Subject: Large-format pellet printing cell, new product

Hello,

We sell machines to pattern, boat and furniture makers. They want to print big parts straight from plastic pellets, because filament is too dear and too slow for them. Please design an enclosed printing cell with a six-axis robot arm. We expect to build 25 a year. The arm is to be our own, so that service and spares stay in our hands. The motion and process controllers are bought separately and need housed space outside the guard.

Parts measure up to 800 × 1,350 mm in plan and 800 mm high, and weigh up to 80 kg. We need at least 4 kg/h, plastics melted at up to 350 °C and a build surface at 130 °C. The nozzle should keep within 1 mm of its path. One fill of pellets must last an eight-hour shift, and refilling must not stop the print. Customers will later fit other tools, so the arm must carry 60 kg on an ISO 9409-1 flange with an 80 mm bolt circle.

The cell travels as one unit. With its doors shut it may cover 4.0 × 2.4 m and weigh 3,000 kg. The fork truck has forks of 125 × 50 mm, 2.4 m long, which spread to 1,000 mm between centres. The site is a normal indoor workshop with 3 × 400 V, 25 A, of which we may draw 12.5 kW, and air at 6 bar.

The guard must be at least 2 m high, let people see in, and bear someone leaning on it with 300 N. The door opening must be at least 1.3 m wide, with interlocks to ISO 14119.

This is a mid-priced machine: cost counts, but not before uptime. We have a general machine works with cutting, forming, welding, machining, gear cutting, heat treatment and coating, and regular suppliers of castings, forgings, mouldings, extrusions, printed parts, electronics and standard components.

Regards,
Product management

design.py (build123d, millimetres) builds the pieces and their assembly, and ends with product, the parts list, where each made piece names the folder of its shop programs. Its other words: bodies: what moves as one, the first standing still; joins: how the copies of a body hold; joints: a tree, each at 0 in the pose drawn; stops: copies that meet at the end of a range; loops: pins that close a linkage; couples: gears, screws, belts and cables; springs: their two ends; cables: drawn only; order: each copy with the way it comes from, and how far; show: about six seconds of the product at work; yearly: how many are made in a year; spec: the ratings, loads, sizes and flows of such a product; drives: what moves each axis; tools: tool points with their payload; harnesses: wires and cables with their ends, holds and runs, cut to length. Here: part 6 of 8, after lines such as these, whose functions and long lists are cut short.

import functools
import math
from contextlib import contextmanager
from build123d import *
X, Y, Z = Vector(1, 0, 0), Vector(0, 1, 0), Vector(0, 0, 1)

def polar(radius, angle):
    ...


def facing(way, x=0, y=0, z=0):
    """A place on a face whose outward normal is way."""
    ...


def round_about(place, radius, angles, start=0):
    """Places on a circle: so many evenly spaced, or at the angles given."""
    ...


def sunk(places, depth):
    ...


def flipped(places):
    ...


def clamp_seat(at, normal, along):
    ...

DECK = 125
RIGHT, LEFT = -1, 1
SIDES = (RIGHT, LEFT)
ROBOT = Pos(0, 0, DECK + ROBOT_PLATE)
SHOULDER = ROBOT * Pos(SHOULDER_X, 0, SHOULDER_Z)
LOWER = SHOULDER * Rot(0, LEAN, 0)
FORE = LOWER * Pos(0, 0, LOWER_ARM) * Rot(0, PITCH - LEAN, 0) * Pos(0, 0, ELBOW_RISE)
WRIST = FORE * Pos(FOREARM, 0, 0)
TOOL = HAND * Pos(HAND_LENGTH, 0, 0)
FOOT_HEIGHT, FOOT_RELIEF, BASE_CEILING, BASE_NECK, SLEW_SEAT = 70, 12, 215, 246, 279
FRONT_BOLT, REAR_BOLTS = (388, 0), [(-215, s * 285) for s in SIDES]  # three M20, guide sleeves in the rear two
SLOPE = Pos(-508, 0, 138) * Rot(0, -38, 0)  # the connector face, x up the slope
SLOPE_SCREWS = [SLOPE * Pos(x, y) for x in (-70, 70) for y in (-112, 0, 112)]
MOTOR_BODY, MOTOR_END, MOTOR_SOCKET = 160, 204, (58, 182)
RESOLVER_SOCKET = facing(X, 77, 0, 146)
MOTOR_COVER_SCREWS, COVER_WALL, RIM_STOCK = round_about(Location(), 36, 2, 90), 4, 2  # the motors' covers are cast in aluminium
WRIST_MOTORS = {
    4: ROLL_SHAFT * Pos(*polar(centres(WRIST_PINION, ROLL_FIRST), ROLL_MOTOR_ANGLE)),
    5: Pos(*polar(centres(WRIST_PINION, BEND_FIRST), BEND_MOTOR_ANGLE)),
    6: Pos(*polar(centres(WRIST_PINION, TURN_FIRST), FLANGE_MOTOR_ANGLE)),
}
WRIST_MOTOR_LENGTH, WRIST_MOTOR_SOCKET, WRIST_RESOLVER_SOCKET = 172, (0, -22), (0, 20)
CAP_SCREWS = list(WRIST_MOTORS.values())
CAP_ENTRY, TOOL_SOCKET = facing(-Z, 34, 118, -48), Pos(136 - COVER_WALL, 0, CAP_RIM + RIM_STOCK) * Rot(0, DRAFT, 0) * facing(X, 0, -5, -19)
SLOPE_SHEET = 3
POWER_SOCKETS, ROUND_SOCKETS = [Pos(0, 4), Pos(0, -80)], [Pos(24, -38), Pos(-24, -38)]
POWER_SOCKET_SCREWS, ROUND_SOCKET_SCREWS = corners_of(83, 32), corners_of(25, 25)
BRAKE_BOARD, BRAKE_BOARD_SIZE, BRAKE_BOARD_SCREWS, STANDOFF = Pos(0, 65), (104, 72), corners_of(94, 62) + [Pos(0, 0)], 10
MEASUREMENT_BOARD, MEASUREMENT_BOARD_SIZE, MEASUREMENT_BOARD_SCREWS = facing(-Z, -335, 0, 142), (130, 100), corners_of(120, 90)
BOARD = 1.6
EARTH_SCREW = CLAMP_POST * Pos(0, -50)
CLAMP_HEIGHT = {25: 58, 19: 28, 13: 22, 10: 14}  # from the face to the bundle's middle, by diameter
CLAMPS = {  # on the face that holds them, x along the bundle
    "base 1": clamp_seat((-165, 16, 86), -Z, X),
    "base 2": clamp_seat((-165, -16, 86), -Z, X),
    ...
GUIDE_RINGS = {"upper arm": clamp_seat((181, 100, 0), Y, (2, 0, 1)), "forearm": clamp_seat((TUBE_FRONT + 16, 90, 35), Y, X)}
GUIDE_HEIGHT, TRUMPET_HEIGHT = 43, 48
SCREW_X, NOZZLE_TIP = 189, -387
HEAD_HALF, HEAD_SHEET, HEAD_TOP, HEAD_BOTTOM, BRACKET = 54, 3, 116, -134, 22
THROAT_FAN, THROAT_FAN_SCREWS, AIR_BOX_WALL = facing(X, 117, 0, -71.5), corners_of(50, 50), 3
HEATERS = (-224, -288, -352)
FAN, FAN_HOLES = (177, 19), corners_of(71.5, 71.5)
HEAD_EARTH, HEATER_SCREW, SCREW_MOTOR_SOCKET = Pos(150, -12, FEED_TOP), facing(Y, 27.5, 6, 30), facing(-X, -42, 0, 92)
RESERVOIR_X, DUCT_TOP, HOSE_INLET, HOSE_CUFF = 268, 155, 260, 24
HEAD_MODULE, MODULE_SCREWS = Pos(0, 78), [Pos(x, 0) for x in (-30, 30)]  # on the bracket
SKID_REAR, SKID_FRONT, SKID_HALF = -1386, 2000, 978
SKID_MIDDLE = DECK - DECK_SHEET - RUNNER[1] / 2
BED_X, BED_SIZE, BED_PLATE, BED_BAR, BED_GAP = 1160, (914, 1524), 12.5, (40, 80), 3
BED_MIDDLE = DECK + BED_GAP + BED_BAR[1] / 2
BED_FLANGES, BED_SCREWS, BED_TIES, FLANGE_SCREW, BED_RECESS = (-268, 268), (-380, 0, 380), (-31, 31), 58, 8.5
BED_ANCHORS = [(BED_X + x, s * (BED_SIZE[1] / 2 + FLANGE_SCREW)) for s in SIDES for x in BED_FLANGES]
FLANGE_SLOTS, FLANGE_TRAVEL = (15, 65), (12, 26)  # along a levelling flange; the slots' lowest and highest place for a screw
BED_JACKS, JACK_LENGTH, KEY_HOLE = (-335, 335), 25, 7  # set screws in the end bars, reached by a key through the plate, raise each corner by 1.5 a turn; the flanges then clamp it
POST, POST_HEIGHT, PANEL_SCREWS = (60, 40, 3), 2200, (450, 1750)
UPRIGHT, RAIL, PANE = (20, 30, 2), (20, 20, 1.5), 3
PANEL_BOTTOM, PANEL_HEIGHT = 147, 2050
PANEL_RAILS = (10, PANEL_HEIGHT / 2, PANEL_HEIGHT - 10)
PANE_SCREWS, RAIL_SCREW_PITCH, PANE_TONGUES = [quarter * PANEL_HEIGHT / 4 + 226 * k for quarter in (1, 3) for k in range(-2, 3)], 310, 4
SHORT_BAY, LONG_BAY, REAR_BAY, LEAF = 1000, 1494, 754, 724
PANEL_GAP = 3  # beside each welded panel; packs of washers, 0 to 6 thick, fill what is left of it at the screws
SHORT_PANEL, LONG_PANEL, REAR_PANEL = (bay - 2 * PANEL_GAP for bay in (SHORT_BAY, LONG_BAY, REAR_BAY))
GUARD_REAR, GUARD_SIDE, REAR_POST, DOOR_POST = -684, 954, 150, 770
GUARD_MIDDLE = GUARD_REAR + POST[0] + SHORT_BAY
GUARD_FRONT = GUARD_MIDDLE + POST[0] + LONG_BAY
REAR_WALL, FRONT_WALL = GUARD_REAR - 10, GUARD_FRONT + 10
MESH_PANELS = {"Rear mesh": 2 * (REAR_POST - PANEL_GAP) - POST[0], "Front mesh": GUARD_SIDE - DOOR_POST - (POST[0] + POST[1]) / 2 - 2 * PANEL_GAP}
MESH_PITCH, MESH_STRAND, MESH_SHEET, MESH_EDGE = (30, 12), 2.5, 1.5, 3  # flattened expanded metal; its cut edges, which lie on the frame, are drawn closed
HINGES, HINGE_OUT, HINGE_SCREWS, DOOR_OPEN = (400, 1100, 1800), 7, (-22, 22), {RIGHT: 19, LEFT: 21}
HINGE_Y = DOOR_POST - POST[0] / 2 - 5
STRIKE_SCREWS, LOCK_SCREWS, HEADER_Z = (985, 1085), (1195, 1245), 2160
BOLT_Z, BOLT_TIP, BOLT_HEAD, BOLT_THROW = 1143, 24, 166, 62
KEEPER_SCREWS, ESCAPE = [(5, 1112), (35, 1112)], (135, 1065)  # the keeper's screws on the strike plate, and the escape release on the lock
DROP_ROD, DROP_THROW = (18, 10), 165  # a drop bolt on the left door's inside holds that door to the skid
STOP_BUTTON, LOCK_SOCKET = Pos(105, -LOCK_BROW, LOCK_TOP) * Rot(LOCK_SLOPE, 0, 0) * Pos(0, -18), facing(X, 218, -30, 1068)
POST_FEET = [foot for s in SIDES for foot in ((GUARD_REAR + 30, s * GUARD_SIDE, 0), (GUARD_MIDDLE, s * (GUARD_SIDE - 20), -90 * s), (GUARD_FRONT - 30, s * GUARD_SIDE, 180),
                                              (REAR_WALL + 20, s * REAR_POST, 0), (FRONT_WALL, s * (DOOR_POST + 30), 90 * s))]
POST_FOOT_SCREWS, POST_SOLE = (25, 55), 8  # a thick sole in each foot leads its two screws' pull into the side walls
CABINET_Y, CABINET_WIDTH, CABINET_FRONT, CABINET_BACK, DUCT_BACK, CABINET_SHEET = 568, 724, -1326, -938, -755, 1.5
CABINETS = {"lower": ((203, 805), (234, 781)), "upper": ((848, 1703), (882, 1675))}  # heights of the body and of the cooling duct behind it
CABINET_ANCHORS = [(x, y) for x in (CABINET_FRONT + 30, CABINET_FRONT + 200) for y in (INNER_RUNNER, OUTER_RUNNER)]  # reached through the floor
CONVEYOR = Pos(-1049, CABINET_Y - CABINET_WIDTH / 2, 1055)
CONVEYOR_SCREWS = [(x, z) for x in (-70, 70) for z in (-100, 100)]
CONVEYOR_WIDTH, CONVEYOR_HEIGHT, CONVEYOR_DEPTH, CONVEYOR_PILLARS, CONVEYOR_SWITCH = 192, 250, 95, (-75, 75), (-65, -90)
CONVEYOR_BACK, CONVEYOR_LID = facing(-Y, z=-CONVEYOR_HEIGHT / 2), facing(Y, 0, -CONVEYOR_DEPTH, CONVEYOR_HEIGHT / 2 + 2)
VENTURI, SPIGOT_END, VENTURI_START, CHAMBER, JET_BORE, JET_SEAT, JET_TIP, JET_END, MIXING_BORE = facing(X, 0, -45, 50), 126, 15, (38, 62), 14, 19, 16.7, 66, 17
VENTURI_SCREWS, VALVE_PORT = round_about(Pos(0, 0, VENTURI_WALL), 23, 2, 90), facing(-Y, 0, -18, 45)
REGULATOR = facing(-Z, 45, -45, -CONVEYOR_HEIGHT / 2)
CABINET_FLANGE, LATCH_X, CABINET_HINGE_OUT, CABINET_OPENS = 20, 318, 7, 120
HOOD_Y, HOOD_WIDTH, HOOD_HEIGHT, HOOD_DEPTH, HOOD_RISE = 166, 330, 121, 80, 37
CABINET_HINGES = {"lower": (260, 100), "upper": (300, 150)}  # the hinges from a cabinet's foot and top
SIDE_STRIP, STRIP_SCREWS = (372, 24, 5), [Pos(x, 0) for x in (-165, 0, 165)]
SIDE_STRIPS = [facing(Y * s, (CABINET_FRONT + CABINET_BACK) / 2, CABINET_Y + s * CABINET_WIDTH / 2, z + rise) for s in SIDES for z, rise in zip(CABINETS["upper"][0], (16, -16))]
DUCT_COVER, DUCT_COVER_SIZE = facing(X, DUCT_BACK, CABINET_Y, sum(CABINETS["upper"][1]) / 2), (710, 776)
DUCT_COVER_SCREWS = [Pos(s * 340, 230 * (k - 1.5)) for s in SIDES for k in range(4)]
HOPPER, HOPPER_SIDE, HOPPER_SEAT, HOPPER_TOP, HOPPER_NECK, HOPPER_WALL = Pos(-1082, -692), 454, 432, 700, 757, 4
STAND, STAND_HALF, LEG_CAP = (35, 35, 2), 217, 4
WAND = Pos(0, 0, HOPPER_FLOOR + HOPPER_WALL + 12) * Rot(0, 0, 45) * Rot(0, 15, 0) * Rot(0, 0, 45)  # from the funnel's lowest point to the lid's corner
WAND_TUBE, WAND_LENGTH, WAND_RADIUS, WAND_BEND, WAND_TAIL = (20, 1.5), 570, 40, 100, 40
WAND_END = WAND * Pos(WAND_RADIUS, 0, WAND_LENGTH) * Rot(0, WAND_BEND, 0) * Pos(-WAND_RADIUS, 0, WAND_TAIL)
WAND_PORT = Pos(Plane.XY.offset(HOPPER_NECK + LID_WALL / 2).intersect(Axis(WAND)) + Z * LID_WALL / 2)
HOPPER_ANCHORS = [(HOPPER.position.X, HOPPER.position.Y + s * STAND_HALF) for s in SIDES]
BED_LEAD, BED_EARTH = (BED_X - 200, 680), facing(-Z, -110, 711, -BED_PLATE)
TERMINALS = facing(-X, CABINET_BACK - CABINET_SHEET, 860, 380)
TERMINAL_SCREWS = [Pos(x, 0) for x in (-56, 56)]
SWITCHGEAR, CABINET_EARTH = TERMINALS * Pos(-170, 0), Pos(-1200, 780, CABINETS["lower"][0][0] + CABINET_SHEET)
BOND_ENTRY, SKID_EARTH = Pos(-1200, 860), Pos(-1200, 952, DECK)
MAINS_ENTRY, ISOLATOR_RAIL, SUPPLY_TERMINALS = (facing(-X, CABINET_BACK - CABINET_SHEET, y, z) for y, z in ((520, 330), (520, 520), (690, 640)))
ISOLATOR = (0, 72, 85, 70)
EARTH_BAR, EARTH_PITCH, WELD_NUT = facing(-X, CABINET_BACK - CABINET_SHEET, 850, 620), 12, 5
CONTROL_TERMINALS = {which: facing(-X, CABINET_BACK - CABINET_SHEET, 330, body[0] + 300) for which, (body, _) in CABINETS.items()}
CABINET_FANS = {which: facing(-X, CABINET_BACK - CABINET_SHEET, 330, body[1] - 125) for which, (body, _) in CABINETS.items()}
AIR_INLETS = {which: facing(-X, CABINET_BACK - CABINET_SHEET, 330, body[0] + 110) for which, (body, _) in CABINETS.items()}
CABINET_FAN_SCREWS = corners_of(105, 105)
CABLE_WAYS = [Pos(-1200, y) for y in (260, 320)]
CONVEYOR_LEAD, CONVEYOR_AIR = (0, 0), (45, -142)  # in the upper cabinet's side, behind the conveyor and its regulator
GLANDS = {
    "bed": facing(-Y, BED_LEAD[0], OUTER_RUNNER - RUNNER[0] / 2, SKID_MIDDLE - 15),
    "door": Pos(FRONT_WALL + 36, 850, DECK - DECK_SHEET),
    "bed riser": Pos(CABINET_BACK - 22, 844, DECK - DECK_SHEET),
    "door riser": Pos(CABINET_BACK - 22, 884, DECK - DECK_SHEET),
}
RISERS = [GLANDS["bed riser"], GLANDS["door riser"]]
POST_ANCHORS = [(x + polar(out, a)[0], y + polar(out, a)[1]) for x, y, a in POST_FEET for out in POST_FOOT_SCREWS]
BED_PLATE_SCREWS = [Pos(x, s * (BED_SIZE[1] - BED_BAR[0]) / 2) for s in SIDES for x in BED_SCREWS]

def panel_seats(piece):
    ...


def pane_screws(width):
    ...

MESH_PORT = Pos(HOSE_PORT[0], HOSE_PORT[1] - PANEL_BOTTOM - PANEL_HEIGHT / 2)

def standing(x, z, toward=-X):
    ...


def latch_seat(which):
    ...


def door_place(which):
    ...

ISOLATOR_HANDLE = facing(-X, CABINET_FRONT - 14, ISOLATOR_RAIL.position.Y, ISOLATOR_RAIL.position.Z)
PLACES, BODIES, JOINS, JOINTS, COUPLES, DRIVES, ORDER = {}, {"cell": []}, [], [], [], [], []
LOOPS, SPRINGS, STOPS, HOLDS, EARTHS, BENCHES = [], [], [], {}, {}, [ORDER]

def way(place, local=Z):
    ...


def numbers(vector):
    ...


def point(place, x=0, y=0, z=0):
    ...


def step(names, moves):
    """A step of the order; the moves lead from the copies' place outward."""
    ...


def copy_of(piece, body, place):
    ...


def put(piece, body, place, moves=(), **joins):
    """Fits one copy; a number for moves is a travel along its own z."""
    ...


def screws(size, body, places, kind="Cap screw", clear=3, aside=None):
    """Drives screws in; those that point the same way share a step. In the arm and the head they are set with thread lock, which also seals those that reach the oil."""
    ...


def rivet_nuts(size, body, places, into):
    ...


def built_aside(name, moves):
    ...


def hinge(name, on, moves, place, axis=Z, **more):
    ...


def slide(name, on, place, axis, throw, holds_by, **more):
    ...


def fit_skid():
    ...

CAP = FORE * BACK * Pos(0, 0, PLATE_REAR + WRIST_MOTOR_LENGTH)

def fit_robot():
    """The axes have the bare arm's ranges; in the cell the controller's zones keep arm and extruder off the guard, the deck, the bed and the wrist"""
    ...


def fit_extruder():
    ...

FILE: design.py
def fit_bed():
    half_x, half_y = BED_SIZE[0] / 2, BED_SIZE[1] / 2
    centre = Pos(BED_X, 0, BED_MIDDLE)
    top = centre * Pos(0, 0, BED_BAR[1] / 2 + BED_PLATE)
    with built_aside("bed frame", Z * 150):
        ends = [centre * Rot(0, 0, turn) * facing(X, -half_x, half_y - 20) for turn in (0, 180)]
        put("Bed end bar", "cell", ends[0])
        for s in SIDES:
            put("Bed side bar", "cell", centre * facing(Y, s * (half_x - 20), BED_BAR[0] - half_y), Y * -50)
        put("Bed end bar", "cell", ends[1], Y * -50)
        for end in ends:
            screws("M8x55", "cell", [end * facing(X, 20, y, half_x + s * (half_x - 20)) for s in SIDES for y in BED_TIES])
            for x in BED_FLANGES:
                flange = end * Pos(20, -BED_BAR[1] / 2 - BED_GAP, half_x + x - 40)
                put("Levelling flange", "cell", flange, way(flange, X) * 30)
                screws("M8x16", "cell", [flange * facing(X, 5, BED_GAP + 11, z) for z in FLANGE_SLOTS], "Button screw")
            for x in BED_JACKS:
                put("Set screw M10x25", "cell", end * facing(Y, 0, JACK_LENGTH - BED_BAR[1] / 2 - BED_GAP, half_x + x), -30)
    screws("M10x20", "cell", [Pos(*at, DECK + 5) for at in BED_ANCHORS])
    with built_aside("bed plate", Z * 60):
        bed = put("Bed plate", "cell", top)
        mat = put("Heater mat", "cell", top * Pos(0, 0, -BED_PLATE), -20, glue=bed)
        put("Bed insulation", "cell", top * Pos(0, 0, -BED_PLATE - 22), -30, glue=mat)
        EARTHS["bed"] = screws("M4x8", "cell", sunk([top * BED_EARTH], -1), "Button screw")[0]
    screws("M6x12", "cell", sunk([top * at for at in BED_PLATE_SCREWS], BED_RECESS), "Flange screw")


def fit_cabinet_entries(floor):
    by_the_door = [Z * 60, X * -400]
    for at in (*RISERS, BOND_ENTRY):
        put("Grommet 20x15x1.5", "cell", floor * Pos(at.position.X, at.position.Y), by_the_door, snap="Cabinet floor-1")


def fit_rail(piece, place, *units):
    outward = Vector(-400, -150 * (place.position.Y > CABINET_Y), 0)
    rail = put(piece, "cell", place, [X * -60, outward])
    screws("4.2x13", "cell", sunk([place * at for at in TERMINAL_SCREWS], -1 if units else -3), "Tapping screw", 60, outward)
    for name in units:
        put(name, "cell", place, 400, snap=rail)

def fit_cabinets():
    edges = (CABINET_Y - CABINET_WIDTH / 2, CABINET_Y + CABINET_WIDTH / 2)
    side_places = [facing(-Y, y=edges[0] + 5), facing(-Y, y=edges[1])]
    grommets = []

    def plinth_frame(side_piece, back_z, bars):
        first = put(side_piece, "cell", side_places[0])
        ties = [put("Plinth back", "cell", facing(X, DUCT_BACK - 5, edges[0], back_z), Y * 30, weld=first)]
        ties += [put("Plinth bar", "cell", facing(Y, x, edges[0] + 5, z), Y * 30, weld=first) for x, z in bars]
        return [first, put(side_piece, "cell", side_places[1], Y * 30, weld=ties)]

    def cabinet(which, sides, *lids):
        (z0, z1), (duct0, duct1) = CABINETS[which]
        with built_aside(f"{which} cabinet", Z * 120):
            body = put(f"{which.title()} cabinet body", "cell", standing(CABINET_BACK, z0))
            duct = put(f"{which.title()} cabinet duct", "cell", standing(DUCT_BACK, duct0), X * 30, weld=body)
            for piece, z, out in zip(lids, (z0, z1 - CABINET_SHEET), (-30, 30)):
                lid = put(piece, "cell", Pos(CABINET_BACK, CABINET_Y, z), out, weld=body)
                if piece == "Cabinet floor":  # the earth point, masked when the cabinets are coated
                    put("Weld nut", "cell", CABINET_EARTH, 20, weld=lid)
                for at in CABLE_WAYS if piece != "Cabinet lid" else ():
                    grommets.append((at * (Pos(0, 0, z + CABINET_SHEET) if out < 0 else facing(-Z, z=z)), lid))
            put("Duct lid", "cell", Pos(DUCT_BACK, CABINET_Y, duct1 - CABINET_SHEET), 30, weld=duct)
            put(f"{which.title()} cabinet front", "cell", standing(CABINET_FRONT, z0 + CABINET_SHEET, X), X * -30, weld=body)
        JOINS.extend([body, side, "weld"] for side in sides)
        return body, lid

    with built_aside("cabinets", Z * 150):
        sides = plinth_frame("Plinth side", DECK, [(x, DECK + 20) for x, _ in CABINET_ANCHORS[::2]])
        lower, _ = cabinet("lower", sides, "Cabinet floor", "Cabinet deck")
        with built_aside("stacking frame", Z * 60):
            sides = plinth_frame("Stacking side", CABINETS["lower"][1][1], [(CABINET_ANCHORS[0][0], CABINETS["lower"][0][1] + 21)])
        JOINS.extend([lower, side, "weld"] for side in sides)
        _, roof = cabinet("upper", sides, "Cabinet deck", "Cabinet lid")
        for y in (edges[0] + 9, edges[1] - 4):
            put("Lifting ear", "cell", facing(-Y, (CABINET_FRONT + CABINET_BACK) / 2, y, CABINETS["upper"][0][1]), Z * 30, weld=roof)
        HOLDS["mains"] = {"by": put("Mains gland", "cell", MAINS_ENTRY, 420), "at": point(MAINS_ENTRY, z=10), "along": numbers(-X)}
        put("Gland nut", "cell", MAINS_ENTRY * facing(-Z, z=-CABINET_SHEET), [X * 20, Z * -250])
    screws("M10x20", "cell", [Pos(*at, DECK + POST[2]) for at in CABINET_ANCHORS], clear=140, aside=X * -300)
    fit_cabinet_entries(Pos(0, 0, CABINET_EARTH.position.Z))
    for place, lid in grommets:
        put("Grommet 40x32x1.5", "cell", place, [way(place) * 70, X * -400], snap=lid)
    for strip in SIDE_STRIPS:
        put("Side strip", "cell", strip * Pos(0, 0, -CABINET_SHEET - SIDE_STRIP[2]), [way(strip) * -200, Z * (DUCT_COVER.position.Z - strip.position.Z), X * -420])
        screws("M4x8", "cell", [strip * at for at in STRIP_SCREWS], "Button screw")
    put("Duct cover", "cell", DUCT_COVER, 20)
    screws("4.2x13", "cell", sunk([DUCT_COVER * at for at in DUCT_COVER_SCREWS], -CABINET_SHEET), "Tapping screw")
    fit_rail("Terminal block", TERMINALS)
    fit_rail("Mounting rail", SWITCHGEAR, "Bed breaker", "Bed relay")
    fit_rail("Mounting rail", ISOLATOR_RAIL, "Main isolator")
    fit_rail("Supply terminals", SUPPLY_TERMINALS)
    fit_rail("Earth bar", EARTH_BAR)
    for which in CABINETS:
        fit_rail("Terminal block", CONTROL_TERMINALS[which])
        put("Cabinet fan", "cell", CABINET_FANS[which], 420)
        screws("4.2x13", "cell", sunk([CABINET_FANS[which] * at for at in CABINET_FAN_SCREWS], -4), "Tapping screw", 420)
        put("Filter mat", "cell", AIR_INLETS[which], 420, glue=f"{which.title()} cabinet body-1")
    fit_tie("air", "cell", lower, clamp_seat((CABLE_WAYS[0].position.X, edges[0] + CABINET_SHEET, 500), Y, Z), [Y * 60, X * -300])
    for x, z in (CONVEYOR_LEAD, CONVEYOR_AIR):
        put("Grommet 20x15x1.5", "cell", CONVEYOR * facing(-Y, x, 0, z), 20, snap="Upper cabinet body-1")
    EARTHS["cabinet"] = screws("M6x10", "cell", sunk([CABINET_EARTH], -1 - WELD_NUT), "Button screw", 60, X * -200)[0]


def fit_conveyor():
    pump, inside = CONVEYOR * VENTURI, lambda x, z: CONVEYOR * facing(-Y, x, -CABINET_SHEET, z)
    with built_aside("conveyor", Y * -50):
        box = put("Conveyor", "cell", CONVEYOR * CONVEYOR_BACK)
        put("Conveyor floor", "cell", CONVEYOR * Pos(0, 0, -CONVEYOR_HEIGHT / 2), -30, weld=box)
        put("Conveyor top", "cell", CONVEYOR * Pos(0, 0, CONVEYOR_HEIGHT / 2 - CABINET_SHEET), 30, weld=box)
        for at in CONVEYOR_SCREWS:
            put("Weld nut", "cell", inside(*at), 100, weld=box)
        for x in CONVEYOR_PILLARS:
            put("Lid pillar", "cell", inside(x, 0), 100, weld=box)
        with built_aside("jet pump", [X * -36, Y * -100]):
            venturi = put("Venturi", "cell", pump)
            put("Solenoid valve", "cell", pump * VALVE_PORT, 20)
        screws("M4x8", "cell", sunk([pump * at for at in VENTURI_SCREWS], -CABINET_SHEET), "Button screw")
        put("Grommet 30x20x1.5", "cell", pump * facing(-Z, z=-CONVEYOR_WIDTH / 2), 20, snap=box)
        put("Jet tube", "cell", pump * Pos(0, 0, -SPIGOT_END), -170, glue=venturi)
        put("Air regulator", "cell", CONVEYOR * REGULATOR, 30)
        put("Bulkhead nut", "cell", CONVEYOR * REGULATOR * facing(-Z, z=-CABINET_SHEET), [Z * 25, Y * -70])
    screws("M6x10", "cell", [CONVEYOR * facing(Y, x, CABINET_SHEET, z) for x, z in CONVEYOR_SCREWS], "Button screw", 60, X * -450)
    with built_aside("conveyor lid", Y * -45):
        put("Conveyor lid", "cell", CONVEYOR * CONVEYOR_LID)
        switch = CONVEYOR * facing(-Y, CONVEYOR_SWITCH[0], -CONVEYOR_DEPTH, CONVEYOR_SWITCH[1])
        put("Conveyor switch", "cell", switch, 35)
        put("Switch nut", "cell", switch * facing(-Z, z=-CABINET_SHEET), 35)
    screws("M6x12", "cell", [CONVEYOR * facing(-Y, x, -CONVEYOR_DEPTH) for x in CONVEYOR_PILLARS], "Flange screw")


def fit_cabinet_doors():
    for which in CABINETS:
        body, (z0, z1) = f"{which.title()} cabinet body-1", CABINETS[which][0]
        place = door_place(which)
        leaf, latch, seat = f"{which} cabinet door", f"{which} cabinet latch", place * latch_seat(which)
        with built_aside(leaf, [Y * -13, X * -60]):
            door = put(f"{which.title()} cabinet door", leaf, place)
            for s in SIDES:
                front = place * Pos(s * HOOD_Y, 10, -HOOD_DEPTH)
                hood = put("Connector hood", leaf, front, -30, weld=door)
                slope = math.degrees(math.atan2(HOOD_DEPTH - 2 * CABINET_SHEET, HOOD_RISE))
                put("Hood roof", leaf, front * Pos(0, HOOD_HEIGHT, 2 * CABINET_SHEET) * Rot(slope, 0, 0) * Pos(0, 0, -CABINET_SHEET), -30, weld=hood)
            put(f"{which.title()} door gasket", leaf, place, 30, glue=door)
            for s in SIDES:
                put("Grommet 20x15x1.5", leaf, place * Pos(s * HOOD_Y, 80, CABINET_SHEET), 20, snap=door)
            if which == "lower":
                put("Isolator handle", leaf, ISOLATOR_HANDLE, 30)
                put("Isolator nut", leaf, ISOLATOR_HANDLE * facing(-Z, z=-CABINET_SHEET), 30)
            barrel = put("Cam lock barrel", leaf, seat, 30)
            put("Cam lock nut", leaf, seat * facing(-Z, z=-CABINET_SHEET), 30)
            plug = put("Cam lock plug", latch, seat, -30)
        for z in (z0 + CABINET_HINGES[which][0], z1 - CABINET_HINGES[which][1]):
            knuckle = Pos(CABINET_FRONT, CABINET_Y - CABINET_WIDTH / 2 - CABINET_HINGE_OUT, z)
            halves = [copy_of("Cabinet hinge", "cell", knuckle), copy_of("Cabinet hinge leaf", leaf, knuckle)]
            step(halves, Y * -30)
            JOINS.extend([half, on, "weld"] for half, on in zip(halves, (body, door)))  # each half is welded on before coating, and only its pin goes in now
        hinge(leaf, "cell", leaf, knuckle, range=[0, CABINET_OPENS], after={latch: 90}, holds_by="hand")
        STOPS.append({"joint": leaf, "at": CABINET_OPENS, "between": halves})
        hinge(latch, leaf, latch, seat, holds_by=[plug, barrel])  # its key gives it a quarter turn; the stop is inside the lock


def fit_hopper():
    corners = [HOPPER * Rot(0, 0, 90 * k) for k in range(4)]
    rail_place = facing(X, STAND[0] / 2 - STAND_HALF, -STAND_HALF, DECK + STAND[1] / 2)
    with built_aside("hopper stand", Z * 60):
        legs = [put("Stand leg", "cell", corners[0] * Pos(-STAND_HALF, -STAND_HALF, DECK))]
        for corner in corners[:3]:
            rail = put("Stand rail", "cell", corner * rail_place, 30, weld=legs[-1])
            legs.append(put("Stand leg", "cell", corner * Pos(STAND_HALF, -STAND_HALF, DECK), 60, weld=rail))
        put("Stand rail", "cell", corners[3] * rail_place, Z * -60, weld=[legs[0], legs[3]])
    screws("M10x20", "cell", [Pos(*at, DECK + STAND[2]) for at in HOPPER_ANCHORS], clear=STAND[1])
    caps = [put("Tube insert", "cell", place * Pos(0, 0, HOPPER_SEAT - LEG_CAP - DECK), 20, press=leg) for leg, place in zip(legs, PLACES["Stand leg"])]
    hopper = put("Hopper", "cell", HOPPER, 300, rests=caps)
    lid = put("Hopper lid", "cell", HOPPER * Pos(0, 0, HOPPER_NECK), 50, rests=hopper)
    put("Suction wand", "cell", HOPPER * WAND, WAND_LENGTH, press=put("Grommet 30x20x3", "cell", HOPPER * WAND_PORT, 20, snap=lid))


# The ends of the two pellet hoses on their 20 mm spigots, z toward the hose
HOSE_ENDS = [("cell", HOPPER * WAND_END * Pos(0, 0, -20)), *(("cell", CONVEYOR * VENTURI * facing(Z * s, z=s * (SPIGOT_END - 18))) for s in SIDES), ("flange", TOOL * facing(-X, RESERVOIR_X - 47, 0, HOSE_INLET))]


def fit_hose_cuffs():
    for (body, place), spigot_on in zip(HOSE_ENDS, ("Suction wand-1", "Jet tube-1", "Venturi-1", "Reservoir-1")):
        put("Hose cuff", body, place, 30, clamp=spigot_on)


def frame_and_panes(body, place, kind, width, uprights=("Panel upright", "Far panel upright")):
    """A welded frame along x from place, with its pane on the +y side."""
    origin = place * Pos(0, 0, PANEL_BOTTOM)
    first = put(uprights[0], body, origin * Pos(10, 0))
    rails = [put(f"{kind} rail", body, origin * facing(X, UPRIGHT[0], 5, z), 30, weld=first) for z in PANEL_RAILS]
    put(uprights[1], body, origin * Pos(width - 10, 0), way(place, X) * 30, weld=rails)
    sheet, locked = origin * Pos(width, 15 + PANE) * Rot(0, 0, 180) * facing(-Y), body == "left door"
    for at in [sheet] + [sheet * Pos(width, PANEL_HEIGHT) * Rot(0, 0, 180)] * (kind == "Long"):
        put("Lock pane" if locked else f"{kind} pane", body, at, 30)
    if locked:
        fit_drop_bolt(origin * Pos(10, 15 + PANE))
    screws("4.8x13", body, [sheet * at * Pos(0, 0, 3 * (locked and at.position.X == width - 10 and at.position.Y < PANE_SCREWS[3])) for at in pane_screws(width)], "Pane screw")


def frame_and_mesh(place, kind, width):
    """The same frame, with expanded metal welded on its +y side."""
    origin = place * Pos(0, 0, PANEL_BOTTOM)
    first = put("Mesh upright", "cell", origin * Pos(10, 0))
    rails = [put(f"{kind} rail", "cell", origin * facing(X, UPRIGHT[0], 5, z), 30, weld=first) for z in PANEL_RAILS]
    second = put("Mesh upright", "cell", origin * Pos(width - 10, 0) * Rot(0, 0, 180), way(place, X) * 30, weld=rails)
    sheet = origin * Pos(width / 2, 15, PANEL_HEIGHT / 2) * Rot(0, 0, 180) * facing(-Y)
    mesh = put(kind, "cell", sheet, 30, weld=[first, second])
    if kind == "Rear mesh":
        ring_copy = put("Hose ring", "cell", sheet * MESH_PORT * Pos(0, 0, MESH_SHEET), 30, weld=mesh)
        put("Grommet 40x32x1.5", "cell", sheet * MESH_PORT * Pos(0, 0, 2 * MESH_SHEET), 40, snap=ring_copy)


def fit_drop_bolt(place):
    """It shares the pane's three lowest screws on the lock stile."""
    unit = [copy_of("Drop bolt rod", "drop bolt", place), copy_of("Drop bolt guide", "left door", place)]
    step(unit, way(place, Y) * 60)
    slide("drop bolt", "left door", place * Pos(*DROP_ROD, 90), -Z, DROP_THROW, unit, after={"left door": -DOOR_OPEN[LEFT]})


def fit_panel(kind, width, x, y, angle):
    place = Pos(x, y, DECK) * Rot(0, 0, angle) * Pos(-width / 2, 0)
    with built_aside(f"{kind.lower()} panel {'left' if y > 0 else 'right'}", Z * 2200):
        if kind in MESH_PANELS:
            frame_and_mesh(place, kind, width)
        else:
            frame_and_panes("cell", place, kind, width)
    seats = [place * at for z in PANEL_SCREWS for at in (facing(X, 0, 0, z), facing(-X, width, 0, z))]
    for seat in sunk(seats, PANEL_GAP):
        put("Panel spacer", "cell", seat, way(place, Y) * -35)
    screws("M6x20", "cell", sunk(seats, -UPRIGHT[2]), "Flange screw", 60, way(place, Y) * -40)


def door_axis(side, opening=0):
    """On a door's hinge line at the deck: x toward the left wall, y into the cell."""
    return Pos(FRONT_WALL + POST[1] / 2 + HINGE_OUT, side * HINGE_Y, DECK) * Rot(0, 0, 90 + side * opening)


LOCK = door_axis(LEFT, DOOR_OPEN[LEFT]) * Pos(5 - LEAF, HINGE_OUT - 5)


def fit_door(side):
    body = "left door" if side == LEFT else "right door"
    leaf = door_axis(side, DOOR_OPEN[side])
    hinge(body, "cell", body, leaf * Pos(0, 0, HINGES[0]), Z * side, range=[-DOOR_OPEN[side], 180 - DOOR_OPEN[side]], holds_by="hand")
    knuckles = [[door_axis(side, opening) * Pos(0, 0, z) * Rot(0, 90 + 90 * side, 0) for z in HINGES] for opening in (0, DOOR_OPEN[side])]
    on_post, on_door = ([at * facing(-Y, x, HINGE_OUT, z) for at in places for z in HINGE_SCREWS] for x, places in zip((-18, 15), knuckles))
    number = SIDES.index(side) + 1
    rivet_nuts(5, "cell", on_post, f"Door post-{number}")
    for fixed, moving in zip(*knuckles):
        leaves = [copy_of("Hinge post leaf", "cell", fixed), copy_of("Hinge door leaf", body, moving)]
        step(leaves, X * 40)
    screws("M5x16", "cell", sunk(on_post, -4), "Button screw")
    with built_aside(body, [way(leaf, X) * (-30 * side), Z * 2200]):
        frame_and_panes(body, leaf * Pos(5 if side == RIGHT else -5 - LEAF, HINGE_OUT + 15), "Door", LEAF, ("Hinge stile", "Lock stile")[::-side])
        face = leaf * facing(-Y, side * (5 - LEAF), HINGE_OUT)
        seats = [face * Pos(0, z) for z in (LOCK_SCREWS if side == LEFT else STRIKE_SCREWS)]
        rivet_nuts(5, body, on_door, f"Hinge stile-{number}")
        rivet_nuts(5, body, seats, f"Lock stile-{number}")
        if side == LEFT:
            with built_aside("lock", way(face) * 40):
                put("Lock plate", body, face)
                unit = [copy_of("Lock bolt", "lock bolt", LOCK), copy_of("Door lock", body, LOCK)]
                step([*unit, copy_of("Stop button", body, LOCK * STOP_BUTTON)], way(face) * 40)
                slide("lock bolt", body, LOCK * Pos(60, -6, BOLT_Z), -X, BOLT_THROW, unit, after={"left door": -DOOR_OPEN[LEFT], "right door": -DOOR_OPEN[RIGHT]})
                screws("M6x16", body, [face * facing(-Z, x, 1080) for x in (85, 185)])
            put("Escape release", body, LOCK * facing(Y, ESCAPE[0], 0, ESCAPE[1]), 70)
        else:
            put("Strike plate", body, face, 30)
            put("Lock keeper", body, face * Pos(0, 0, 5), 30)
            screws("M5x10", body, [face * Pos(*at, 11) for at in KEEPER_SCREWS], "Button screw")
        screws("M5x16", body, sunk(seats, -5), "Button screw")
    screws("M5x16", body, sunk(on_door, -4), "Button screw")


def fit_guard():
    posts = [post for s in SIDES for post in (("Corner post", GUARD_REAR, s * GUARD_SIDE, X, Y * -s), ("Line post", GUARD_MIDDLE, s * GUARD_SIDE, X, Y), ("Corner post", GUARD_FRONT, s * GUARD_SIDE, -X, Y * -s),
                                              ("Line post", REAR_WALL, s * REAR_POST, Y, -X), ("Door post", FRONT_WALL, s * DOOR_POST, Y * -s, -X))]
    for k, ((piece, x, y, wide, narrow), (foot_x, foot_y, angle)) in enumerate(zip(posts, POST_FEET)):
        up = wide.cross(narrow)
        with built_aside(f"post {k + 1}", Z * 100):
            tube = put(piece, "cell", Location(Plane((x, y, DECK + POST_HEIGHT * (up.Z < 0)), x_dir=wide, z_dir=up)))
            put("Post foot", "cell", Location(Plane((foot_x, foot_y, DECK + POST[0] / 2), x_dir=Z, z_dir=(*polar(1, angle), 0))), 30, weld=tube)
            rivet_nuts(6, "cell", [PLACES[piece][-1] * at for at in panel_seats(piece)], tube)
    for x, y, angle in POST_FEET:
        put("Post sole", "cell", Location((x, y, DECK + POST[2]), angle), [Vector(polar(16, angle)), Z * 70])
    screws("M10x25", "cell", [Pos(*at, DECK + POST[2] + POST_SOLE) for at in POST_ANCHORS], "Button screw", 60)
    for s in SIDES:
        fit_panel("Rear", REAR_PANEL, REAR_WALL, s * (REAR_POST + (POST[0] + REAR_BAY) / 2), -90)
        fit_panel("Short", SHORT_PANEL, (GUARD_REAR + GUARD_MIDDLE) / 2, s * GUARD_SIDE, 90 + 90 * s)
        fit_panel("Long", LONG_PANEL, (GUARD_MIDDLE + GUARD_FRONT) / 2, s * GUARD_SIDE, 90 + 90 * s)
        fit_panel("Front mesh", MESH_PANELS["Front mesh"], FRONT_WALL, s * (DOOR_POST + PANEL_GAP + (POST[0] + MESH_PANELS["Front mesh"]) / 2), 90)
    fit_panel("Rear mesh", MESH_PANELS["Rear mesh"], REAR_WALL, 0, -90)
    seats = [facing(-X, FRONT_WALL - POST[1] / 2, s * DOOR_POST, DECK + HEADER_Z) for s in SIDES]
    for number, seat in enumerate(seats, 1):
        rivet_nuts(6, "cell", [seat], f"Door post-{number}")
    put("Door header", "cell", facing(Y, FRONT_WALL - 30, -DOOR_POST - POST[0] / 2, DECK + HEADER_Z), Z * 100)
    screws("M6x16", "cell", sunk(seats, -2), "Button screw", 25)
    for s in SIDES:
        fit_door(s)


def fit_clamp(name, d, body, link, moves=20):
    place = link * CLAMPS[name]
    HOLDS[name] = {"by": put(f"Cable clamp {d}", body, place, moves), "at": point(place, z=CLAMP_HEIGHT[d]), "along": numbers(way(place, X))}


def fit_tie(name, body, on, place, moves=20):
    HOLDS[name] = {"tie": put("Tie mount", body, place, moves, glue=on), "at": point(place, z=8), "along": numbers(way(place, X))}


def fit_tie_mounts():
    """For the lock's cable, along the left door's middle rail and down its post."""
    seats = [(f"rail {k}", "left door", "Door rail-5", LOCK * clamp_seat((x, 15, PANEL_BOTTOM + PANEL_HEIGHT / 2), -Y, X)) for k, x in enumerate((400, 600), 1)]
    seats += [(f"post {k}", "cell", "Door post-2", door_axis(LEFT) * clamp_seat((50, HINGE_OUT, z), -Y, Z)) for k, z in enumerate((800, 470, 130), 1)]
    for name, body, on, place in seats:
        fit_tie(name, body, on, place)


def fit_socket(piece, body, place, screw_places, wall=SLOPE_SHEET):
    put(piece, body, place, -40)
    screws("M3x8", body, sunk([place * at for at in screw_places], -wall), "Button screw")


def fit_base_electrics():
    panel = ROBOT * SLOPE
    put("Measurement board", "cell", ROBOT * MEASUREMENT_BOARD, 160)
    screws("M3x8", "cell", sunk([ROBOT * MEASUREMENT_BOARD * at for at in MEASUREMENT_BOARD_SCREWS], -BOARD), "Button screw", 150)
    with built_aside("connector plate", way(panel) * 60):
        sheet = put("Connector plate", "cell", panel)
        for at in BRAKE_BOARD_SCREWS:
            put("Standoff M3x10", "cell", panel * BRAKE_BOARD * at * facing(-Z, z=SLOPE_SHEET), -15, press=sheet)
        board = panel * BRAKE_BOARD * Pos(0, 0, SLOPE_SHEET - STANDOFF - BOARD)
        put("Brake release board", "cell", board, -30)
        screws("M3x8", "cell", flipped([board * at for at in BRAKE_BOARD_SCREWS]), "Button screw")
        for at in POWER_SOCKETS:
            fit_socket("Power socket", "cell", panel * at, POWER_SOCKET_SCREWS)
        for at in ROUND_SOCKETS:
            fit_socket("Round socket", "cell", panel * at, ROUND_SOCKET_SCREWS)
    screws("M5x10", "cell", sunk([ROBOT * at for at in SLOPE_SCREWS], -SLOPE_SHEET), "Button screw")
    EARTHS["base"] = screws("M5x12", "cell", sunk([ROBOT * EARTH_SCREW], -1), "Button screw", 90)[0]
    for name, d in (("base 1", 13), ("base 2", 19)):
        fit_clamp(name, d, "cell", ROBOT, 100)


def fit_connection_box():
    fit_clamp("elbow", 19, "upper arm", FORE)
    fit_clamp("umbilical", 13, "upper arm", FORE)
    fit_clamp("hose", 25, "upper arm", FORE)
    for body, seat in GUIDE_RINGS.items():
        put("Guide ring", body, FORE * seat, 20)
    with built_aside("connection box", way(CAP) * 80):
        put("Connection box", "upper arm", CAP)
        fit_socket("Round socket", "upper arm", CAP * TOOL_SOCKET, ROUND_SOCKET_SCREWS, COVER_WALL)
    screws("M5x12", "upper arm", sunk([CAP * at for at in CAP_SCREWS], -COVER_WALL), "Button screw", 40)


fit_skid()
with built_aside("robot", Z * 100):
    fit_robot()
for bolt in (FRONT_BOLT, *REAR_BOLTS):
    put("Washer M20", "cell", ROBOT * Pos(*bolt, FOOT_HEIGHT), X * 80 if bolt == FRONT_BOLT else Z * 30)
    screws("M20x100", "cell", [ROBOT * Pos(*bolt, FOOT_HEIGHT + 3)], clear=175 if bolt == FRONT_BOLT else 3, aside=Vector(bolt))
fit_cabinets()
fit_conveyor()
fit_bed()
fit_hopper()
fit_extruder()
fit_guard()
fit_tie_mounts()
fit_hose_cuffs()
fit_cabinet_doors()


def copies(piece, shape):
    return [place * shape for place in PLACES[piece]]


# ---------------------------------------------------------------- wiring

MOTOR_WIRE = {"Main": ("1.5 mm2 PTFE flex 600 V", 10, 0.75), "Wrist": ("0.75 mm2 flex 600 V", 3.5, 0.45)}  # size, amps of a phase and of the brake
POWER_INSERT = {"amps": 30, "mm2": 4}  # the M23 power insert, 630 V, whose four 2 mm contacts take the phases and the earth
MOTOR_PINS = {"Main": (1, 4, 3, 2), "Wrist": (1, 2, 3, 4)}  # of U, V, W and the earth; contact 2 of the M23 insert leads, and is bonded to the shell
RESOLVER_CORES = [("SIN", "white", "brown"), ("COS", "green", "yellow"), ("EXC", "grey", "pink")]
# The extruder's nets by pin of the process and tool sockets. Pin 12 leads and is bonded to the shell; empty pins part the heaters from the rest; two contacts share each pole of the motor's 10 A
HEATING = {**{zone: (f"HEAT{zone}", "0.5 mm2 PTFE brown", 1.5) for zone in (1, 2, 3)}, 4: ("N", "0.75 mm2 PTFE blue", 4.6), 12: ("PE", "0.75 mm2 flex green-yellow", 0)}
SCREW_SUPPLY = {**dict.fromkeys((6, 7), ("+48V", "0.75 mm2 PTFE flex red", 5)), **dict.fromkeys((9, 10), ("48V RETURN", "0.75 mm2 PTFE flex black", 5))}
TOOL_BUS = {8: ("TOOL 24V", "red", 0.5), 16: ("TOOL 0V", "black", 0.5), 17: ("CAN H", "white", 0.05), 18: ("CAN L", "blue", 0.05)}
BED_WAYS, LOCK_WAYS = {"L": 1, "N": 2, "PE": 3, "BED+": 5, "BED-": 6}, range(8, 16)  # on Terminal block-1; the earth and an empty way part the mains from the rest
BUS_CABLE = {"kind": "4x0.25 screened robot cable, twisted pairs", "d": 4.6}


def end(on, by, place, out=Z, row=X, **ways):
    return {"on": on, "by": by, "at": point(place), **{name: numbers(way(place, local)) for name, local in dict(ways, out=out, row=row).items()}}


def socket_rear(piece, number):
    """The contacts in the back of a bulkhead socket."""
    place = PLACES[piece][number - 1] * facing(-Z, z=-16 if piece == "Power socket" else -12)
    pins = [Pos(6 * i, 7 * j) for i in range(-3, 4) for j in (-1, 0, 1)] if piece == "Power socket" else round_about(Location(), 7, 12) + round_about(Location(), 3.5, 6)
    return {**end(f"{piece}-{number}", "ferrule" if piece == "Power socket" else "solder", place), "pins": {str(k): point(place * at) for k, at in enumerate(pins, 1)}}


def loose(place, at, along):
    return {"at": point(place, *at), "along": numbers(way(place, Vector(along).normalized()))}


def held(*names):
    return {name: HOLDS[name] for name in names}


def drive_wiring(kind, axes, brake_row):
    """Phases, earth, brake and thermistor loop of three motors on their power plugs, and their resolvers on plugs of their own."""
    (size, amps, brake_amps), pins, wires, cables = MOTOR_WIRE[kind], MOTOR_PINS[kind], [], []
    for k, axis in enumerate(axes):
        motor = f"motor {axis}"
        wires += [[f"{phase}{axis}", f"power.{4 * k + j + 1}", f"{motor}.{pins[j]}", f"{size} black", amps] for j, phase in enumerate("UVW")]
        wires += [["PE", f"power.{4 * k + 4}", f"{motor}.{pins[3]}", f"{size} green-yellow"]]
        wires += [[f"BRAKE{axis}", f"brakes.{k + 1}", f"{motor}.5", "AWG22 flex red", brake_amps], ["0V", f"brakes.{k + 1 + brake_row}", f"{motor}.6", "AWG22 flex blue", brake_amps]]
        cores = [core for j, (net, colour, mate) in enumerate(RESOLVER_CORES)
                 for core in ([f"{net}{axis if j < 2 else axes[0]}", str(3 * k + j + 1), str(1 + 2 * j), colour, 0.02], ["MID" if j < 2 else f"EXC{axes[0]}_RETURN", str(3 * k + j + 11), str(2 + 2 * j), mate, 0.02])]
        cables.append({"kind": "6x0.14 screened robot cable", "d": 4.2, "from": "resolvers", "to": f"resolver {axis}", "cores": cores})
    loop = ["power.17", *(f"motor {axis}.{pin}" for axis in axes for pin in (7, 8)), "power.18"]
    wires += [[f"PTC{axes[0]}{letter}", a, b, "AWG24 PTFE flex 600 V white", 0.01] for letter, a, b in zip("ABCD", loop[::2], loop[1::2])]
    return wires, cables


def main_harness():
    wires, cables = drive_wiring("Main", (1, 2, 3), 3)
    wires += [[net, f"power.{12 + pin}", f"supply.{pin}", f"0.75 mm2 flex {colour}", 3.6] for pin, (net, colour) in enumerate((("+24V", "red"), ("BRAKES", "orange"), ("0V", "blue")), 1)]
    wires.append(["PE", "power.16", "earth.1", "1.5 mm2 flex green-yellow"])
    at = functools.partial(point, ROBOT)
    ends = {
        "power": socket_rear("Power socket", 1), "earth": end(EARTHS["base"], "ring M5", ROBOT * EARTH_SCREW, -X, Z),
        "supply": {"board": "Brake release board-1", "ref": "J1"}, "brakes": {"board": "Brake release board-1", "ref": "J2"}, "resolvers": {"board": "Measurement board-1", "ref": "J2", "keyed": "marked 1-3"},
        **{f"motor {k}": {**end(f"Main motor-{k}", "M23 8", at * facing(X, MOTOR_SOCKET[0], 0, MOTOR_SOCKET[1]), exit=-Y), **POWER_INSERT} for k, at in enumerate(PLACES["Main motor"], 1)},
        **{f"resolver {k}": end(f"Main motor-{k}", "M12 8", at * RESOLVER_SOCKET, exit=-Y) for k, at in enumerate(PLACES["Main motor"], 1)},
    }
    holds = {**held("base 1", "frame 1", "frame 3", "under crank", "frame 4", "frame 5"), "fork": loose(ROBOT, (-240, 20, 50), X), "panel": loose(ROBOT, (-400, 45, 45), X), "motors": loose(ROBOT, (-130, 92, 428), X)}
    runs = [
        ["panel", 140, "power"], ["panel", 145, "supply"], ["panel", 120, "brakes"], ["panel", 235, "earth"], ["fork", 115, "resolvers"],
        {"via": ["panel", 170, "fork", 78, "base 1", 545, at(-50, 16, 75), at(-8, 14, 200), at(-5, 14, 400), "frame 1", 120, "motors"], "cover": "braid"},
        {"via": ["motors", 185, "motor 1"], "cover": "braid"},
        {"via": ["motors", 170, "frame 4", 295, "motor 2"], "cover": "braid"},
        {"via": ["motors", 110, "frame 3", 96, "under crank", 240, "frame 5", 270, "motor 3"], "cover": "braid"},
        ["motors", 160, "resolver 1"], ["frame 4", 260, "resolver 2"], ["frame 5", 235, "resolver 3"],
    ]
    return {"name": "Axes 1-3", "after": "@connection box", "ends": ends, "holds": holds, "runs": runs, "wires": wires, "cables": cables}


def wrist_harness():
    wires, cables = drive_wiring("Wrist", (4, 5, 6), 4)
    wires += [[net, f"process.{pin}", f"tool.{pin}", size, amps] for pin, (net, size, amps) in SCREW_SUPPLY.items()]
    for kind, nets in (({"kind": "5x0.75 robot cable", "d": 6.2}, HEATING), (BUS_CABLE, TOOL_BUS)):
        cables.append({**kind, "from": "process", "to": "tool", "cores": [[net, str(pin), str(pin), size.split()[-1], amps] for pin, (net, size, amps) in nets.items()]})
    at = functools.partial(point, ROBOT)
    ends = {
        "power": socket_rear("Power socket", 2), "process": socket_rear("Round socket", 2), "tool": socket_rear("Round socket", 3),
        "brakes": {"board": "Brake release board-1", "ref": "J3"}, "resolvers": {"board": "Measurement board-1", "ref": "J3", "keyed": "marked 4-6"},
        **{f"{name} {k}": end(f"Wrist motor-{k - 3}", plug, PLACES["Wrist motor"][k - 4] * Pos(*socket, WRIST_MOTOR_LENGTH))
           for k in WRIST_MOTORS for name, plug, socket in (("motor", "Mini-Fit 2x4", WRIST_MOTOR_SOCKET), ("resolver", "Micro-Fit 2x3", WRIST_RESOLVER_SOCKET))},
    }
    holds = {**held("base 2", "frame 2", "lower arm", "elbow"), "fork": loose(ROBOT, (-240, -20, 50), X), "panel": loose(ROBOT, (-390, -40, 45), X), "motors": loose(CAP, (15, 50, 45), (0, -2, 1))}
    runs = [
        ["panel", 150, "power"], ["panel", 160, "process"], ["panel", 185, "brakes"], ["fork", 115, "resolvers"],
        {"via": ["panel", 160, "fork", 78, "base 2", 565, at(-40, -16, 70), at(8, -14, 200), at(10, -10, 390), "frame 2", 730, point(SHOULDER, -40, -5, 0), "lower arm",
                 677, point(LOWER, 25, 0, 700), point(LOWER, 5, 0, 860), "elbow", 305, point(CAP * CAP_ENTRY), "motors"], "cover": "grey braid"},
        ["motors", 130, "motor 4"], ["motors", 175, "motor 5"], ["motors", 85, "motor 6"], ["motors", 130, "tool"],
        ["motors", 100, "resolver 4"], ["motors", 135, "resolver 5"], ["motors", 80, "resolver 6"],
    ]
    return {"name": "Axes 4-6", "after": "@connection box", "ends": ends, "holds": holds, "runs": runs, "wires": wires, "cables": cables}


def link_harness():
    nets = (("+24V", "red"), ("LINK_A", "white"), ("0V", "blue"), ("LINK_B", "brown"))
    return {"name": "Measurement link", "after": "@connector plate", "ends": {"socket": socket_rear("Round socket", 1), "board": {"board": "Measurement board-1", "ref": "J1"}},
            "runs": [{"via": ["socket", 120, "board"], "cover": "twisted"}], "wires": [[net, f"socket.{12 + pin}", f"board.{pin}", f"AWG22 flex {colour}", 0.3] for pin, (net, colour) in enumerate(nets, 1)]}

def extruder_harness():
    at = functools.partial(point, TOOL)
    ends = {
        "tool": {**end("Round socket-3", "M23 19", CAP * TOOL_SOCKET * Pos(0, 0, 22), exit=-Y), "fitted_in_place": True}, "earth": end(EARTHS["head"], "ring M5", TOOL * HEAD_EARTH, -X, Z),
        "motor": end("Screw motor-1", "M17 6", PLACES["Screw motor"][0] * SCREW_MOTOR_SOCKET, exit=Y), "sensor": end("Level sensor-1", "lead", TOOL * facing(-Z, RESERVOIR_X, 42, 221)),
        "splice": {"by": "splice", "body": "flange", **loose(TOOL, (45, -20, 20), Z)},
        **{name: {**end("Head module-1", "spring", TOOL * facing(X) * HEAD_MODULE * Pos(0, y, BRACKET + 20)), "pitch": 3.5} for name, y in (("bus", 10), ("module", -10))},
        **{f"fan {k}": end(f"Fan-{k}", "lead", TOOL * facing(-X, FAN[0] - 40, s * 46, FAN[1]), row=Y) for k, s in enumerate(SIDES, 1)},
        "fan 3": end("Throat fan-1", "lead", TOOL * THROAT_FAN * facing(Y, -18, 30, -12), row=Y),
        **{f"heater {k}": end(f"Band heater-{k}", "lead", TOOL * facing(Y, SCREW_X - 27, 9, z + 30), row=Y) for k, z in enumerate(HEATERS, 1)},
    }
    targets = [*(f"heater {zone}.1" for zone in (1, 2, 3)), "splice.1", "earth.1", *(f"motor.{pin}" for pin in (1, 2, 3, 4))]
    wires = [[net, f"tool.{pin}", target, size, amps] for (pin, (net, size, amps)), target in zip({**HEATING, **SCREW_SUPPLY}.items(), targets)]
    wires += [["N", "splice.1", f"heater {zone}.2", "0.5 mm2 PTFE blue", 1.5] for zone in (1, 2, 3)]
    for pin, (net, colour, _) in enumerate(TOOL_BUS.values(), 1):  # the module passes the supply on to the fans and the sensor, and the bus to the screw's drive
        wires.append([net, f"module.{pin}", f"splice.{pin + 1}" if pin < 3 else f"motor.{pin + 2}", f"AWG24 flex {colour}", 0.4 if pin < 3 else 0.05])
        wires += [[net, f"splice.{pin + 1}", f"{load}.{pin}", f"AWG24 flex {colour}", amps] for load, amps in (("fan 1", 0.08), ("fan 2", 0.08), ("fan 3", 0.17), ("sensor", 0.02)) if pin < 3]
    wires.append(["LEVEL", "module.5", "sensor.3", "AWG24 flex yellow", 0.02])
    # The thermocouples' own type K leads run unbroken to the module
    wires += [[f"TC{zone}{leg}", f"module.{2 * zone + pin + 1}", f"heater {zone}.{pin}", f"AWG24 PTFE {colour}", 0] for zone in (1, 2, 3) for pin, leg, colour in ((3, "+", "green"), (4, "-", "white"))]
    bus = {**BUS_CABLE, "from": "tool", "to": "bus", "cores": [[net, str(pin), str(k), colour, amps] for k, (pin, (net, colour, amps)) in enumerate(TOOL_BUS.items(), 1)]}
    holds = {**held("umbilical", "head"), "fork": loose(TOOL, (100, 15, -5), Y), **{f"zone {k}": loose(TOOL, (SCREW_X - 31, 31, HEATERS[k - 1] + 60), Z) for k in (1, 2)}}
    loop = [point(FORE, x, 155, z) for x, z in ((-150, -190), (-70, -290), (30, -220), (100, -70))]
    rings = [point(FORE * seat, x, 0, GUIDE_HEIGHT) for seat in GUIDE_RINGS.values() for x in (-50, 0, 50)]
    runs = [
        {"via": ["tool", 340, point(FORE, -230, 180, 85), "umbilical", 1760, *loop, *rings, point(WRIST, 20, 125, 55), "head"], "cover": "conduit 10"},
        {"via": ["head", 180, at(75, 92, 28), at(100, 56, 1), "fork", 90, "splice"], "cover": "sleeve"},
        ["fork", 125, "bus"], ["fork", 105, "module"], ["fork", 115, "motor"], ["fork", 70, "earth"], ["fork", 90, "fan 1"], ["fork", 60, "fan 2"], ["fork", 60, "fan 3"],
        {"via": ["fork", 334, at(110, 40, 60), at(150, 38, 135), at(245, 37, 140), at(256, 40, 180), "sensor"], "dressed": True},
        {"via": ["fork", 207, at(100, 42, -50), at(108, 38, -110), at(144, 31, -113), at(SCREW_X - 31, 31, -121), "zone 1", 64, "zone 2", 98, "heater 3"], "dressed": True, "cover": "sleeve"},
        ["zone 1", 43, "heater 1"], ["zone 2", 43, "heater 2"],
    ]
    return {"name": "Extruder", "after": HOLDS["head"]["by"], "ends": ends, "holds": holds, "runs": runs, "wires": wires, "cables": [bus]}


def field_terminals(ways, up):
    """Those ways of the feed-through terminals for bed and lock, from above (1) or below (-1); a way has the same number on both sides."""
    clamp = lambda number: terminal_end("Terminal block-1", TERMINALS, up, 6 * (number - 8))
    return {**clamp((min(ways) + max(ways)) / 2), "pins": {str(number): clamp(number)["at"] for number in ways}}


def along_runner(gland, length, riser):
    """A run on the left runner's floor, from a gland back to a riser."""
    (x, y, _), start = point(GLANDS[riser]), point(GLANDS[gland])[0] - 90
    return [gland, length, *([round(start + k * (x + 90 - start) / 8), y, SKID_MIDDLE - 20] for k in range(9)), riser]


def bed_harness():
    top, later = PLACES["Bed plate"][0], {"after": "@bed plate"}
    ends = {
        "cabinet": {**field_terminals(BED_WAYS.values(), -1), **later}, "strip": {"by": "strip", **loose(Pos(*BED_LEAD), (0, 0, DECK + 20), Z)},
        "mat": end("Heater mat-1", "lead", top * facing(-Z, BED_LEAD[0] - BED_X, BED_LEAD[1], -BED_PLATE - 2)), "earth": end(EARTHS["bed"], "ring M4", top * BED_EARTH, -X, Z),
    }
    nets = [("L", "mat.1", "brown", 1.5, 13), ("N", "mat.2", "blue", 1.5, 13), ("PE", "earth.1", "green-yellow", 1.5, 0), ("BED+", "mat.3", "white", 0.25, 0.01), ("BED-", "mat.4", "grey", 0.25, 0.01)]
    cores = [[net, str(BED_WAYS[net]), str(pin), f"{colour} {size} mm2", amps] for pin, (net, _, colour, size, amps) in enumerate(nets, 1)]
    wires = [[net, f"strip.{pin}", target, f"{size} mm2 silicone {colour}", amps] for pin, (net, target, colour, size, amps) in enumerate(nets, 1)]
    runs = [["strip", 160, "bed"], along_runner("bed", 2030, "bed riser"), ["bed riser", 230, "cabinet"], {"via": ["strip", 63, "mat"], "cover": "sleeve"}, ["strip", 120, "earth"]]
    return {"name": "Bed", "after": EARTHS["bed"], "ends": ends, "holds": {name: {**HOLDS[name], **later} for name in ("bed", "bed riser")}, "runs": runs, "wires": wires,
            "cables": [{"kind": "5x1.5 silicone cable", "d": 8, "from": "cabinet", "to": "strip", "cores": cores}]}


def lock_harness():
    nets = ("+24V", "0V", "LOCK", "GUARD A", "GUARD B", "STOP A", "STOP B", "STATUS")
    cores = [[net, str(pin), str(LOCK_WAYS[pin - 1]), colour, 0.4] for pin, (net, colour) in enumerate(zip(nets, ("white", "brown", "green", "yellow", "grey", "pink", "blue", "red")), 1)]
    holds = held("rail 1", "rail 2", "post 1", "post 2", "post 3", "door", "door riser")
    runs = [["lock", 190, "rail 1", 202, "rail 2", 455, point(door_axis(LEFT), 0, -25, 1050), "post 1", 332, "post 2", 342, "post 3", 150, "door"],
            along_runner("door", 3070, "door riser"), ["door riser", 230, "cabinet"]]
    return {"name": "Door lock", "after": holds["post 3"]["tie"], "ends": {"lock": end("Door lock-1", "M12 8", LOCK * LOCK_SOCKET), "cabinet": field_terminals(LOCK_WAYS, -1)}, "holds": holds, "runs": runs,
            "cables": [{"kind": "8x0.5 cable", "d": 7.8, "from": "lock", "to": "cabinet", "cores": cores}]}


def rail_end(on, rail, unit, up, pitch, depth=30):
    """The clamps in the top (1) or the underside (-1) of a unit on a rail."""
    return {**end(on, "ferrule", rail * facing(Y * -up, unit[0], -up * unit[2] / 2, depth)), "pitch": pitch}


def terminal_end(on, rail, up, x=0, pitch=6):
    return rail_end(on, rail, (x, 0, 44), up, pitch, 20.5)


def supply_harness():
    """The site's three-phase cable comes under the cabinets and up the duct to the main isolator, and from that to the supply terminals, where the controllers are connected."""
    y = MAINS_ENTRY.position.Y
    ends = {
        "supply": {"by": "open", "at": [SKID_REAR, y, DECK + 55], "out": numbers(X)}, "strip": {"by": "strip", **loose(MAINS_ENTRY, (0, 0, 50), Z)},
        "in": rail_end("Main isolator-1", ISOLATOR_RAIL, ISOLATOR, -1, 16, 50), "out": rail_end("Main isolator-1", ISOLATOR_RAIL, ISOLATOR, 1, 16, 50),
        "terminals": terminal_end("Supply terminals-1", SUPPLY_TERMINALS, 1, -24, 8),
    }
    cores = [(net, colour, 0 if net == "PE" else 13 if net == "N" else 24 if net == "L1" else 16) for net, colour in zip(("L1", "L2", "L3", "N", "PE"), ("brown", "black", "grey", "blue", "green-yellow"))]
    wires = [wire for pin, (net, colour, amps) in enumerate(cores[:4], 1)
             for wire in ([f"SITE {net}", f"strip.{pin}", f"in.{pin}", f"6 mm2 flex {colour}", amps], [f"MAINS {net}", f"out.{pin}", f"terminals.{pin}", f"6 mm2 flex {colour}", amps])]
    wires.append(["SITE PE>PE", "strip.5", "terminals.5", "6 mm2 flex green-yellow"])
    holds = {**held("mains"), "low": loose(MAINS_ENTRY, (0, -55, 95), -Y), "high": loose(ISOLATOR_RAIL, (50, -170, 50), (1, -1, 0))}
    runs = [["supply", 780, *([x, y, DECK + 55] for x in (CABINET_FRONT + 30, CABINET_FRONT + 200, CABINET_BACK)), point(MAINS_ENTRY, 0, 75, -115), "mains", 40, "strip"],
            ["strip", 85, "low", 105, "in"], ["low", 335, point(ISOLATOR_RAIL, 55, 0, 85), "high"], ["out", 145, "high", 120, "terminals"]]
    cable = {"kind": "5x6 mains cable", "d": 16, "from": "supply", "to": "strip", "cores": [[f"SITE {net}", str(pin), str(pin), colour, amps] for pin, (net, colour, amps) in enumerate(cores, 1)]}
    return {"name": "Supply", "after": EARTHS["cabinet"], "ends": ends, "holds": holds, "runs": runs, "wires": wires, "cables": [cable]}
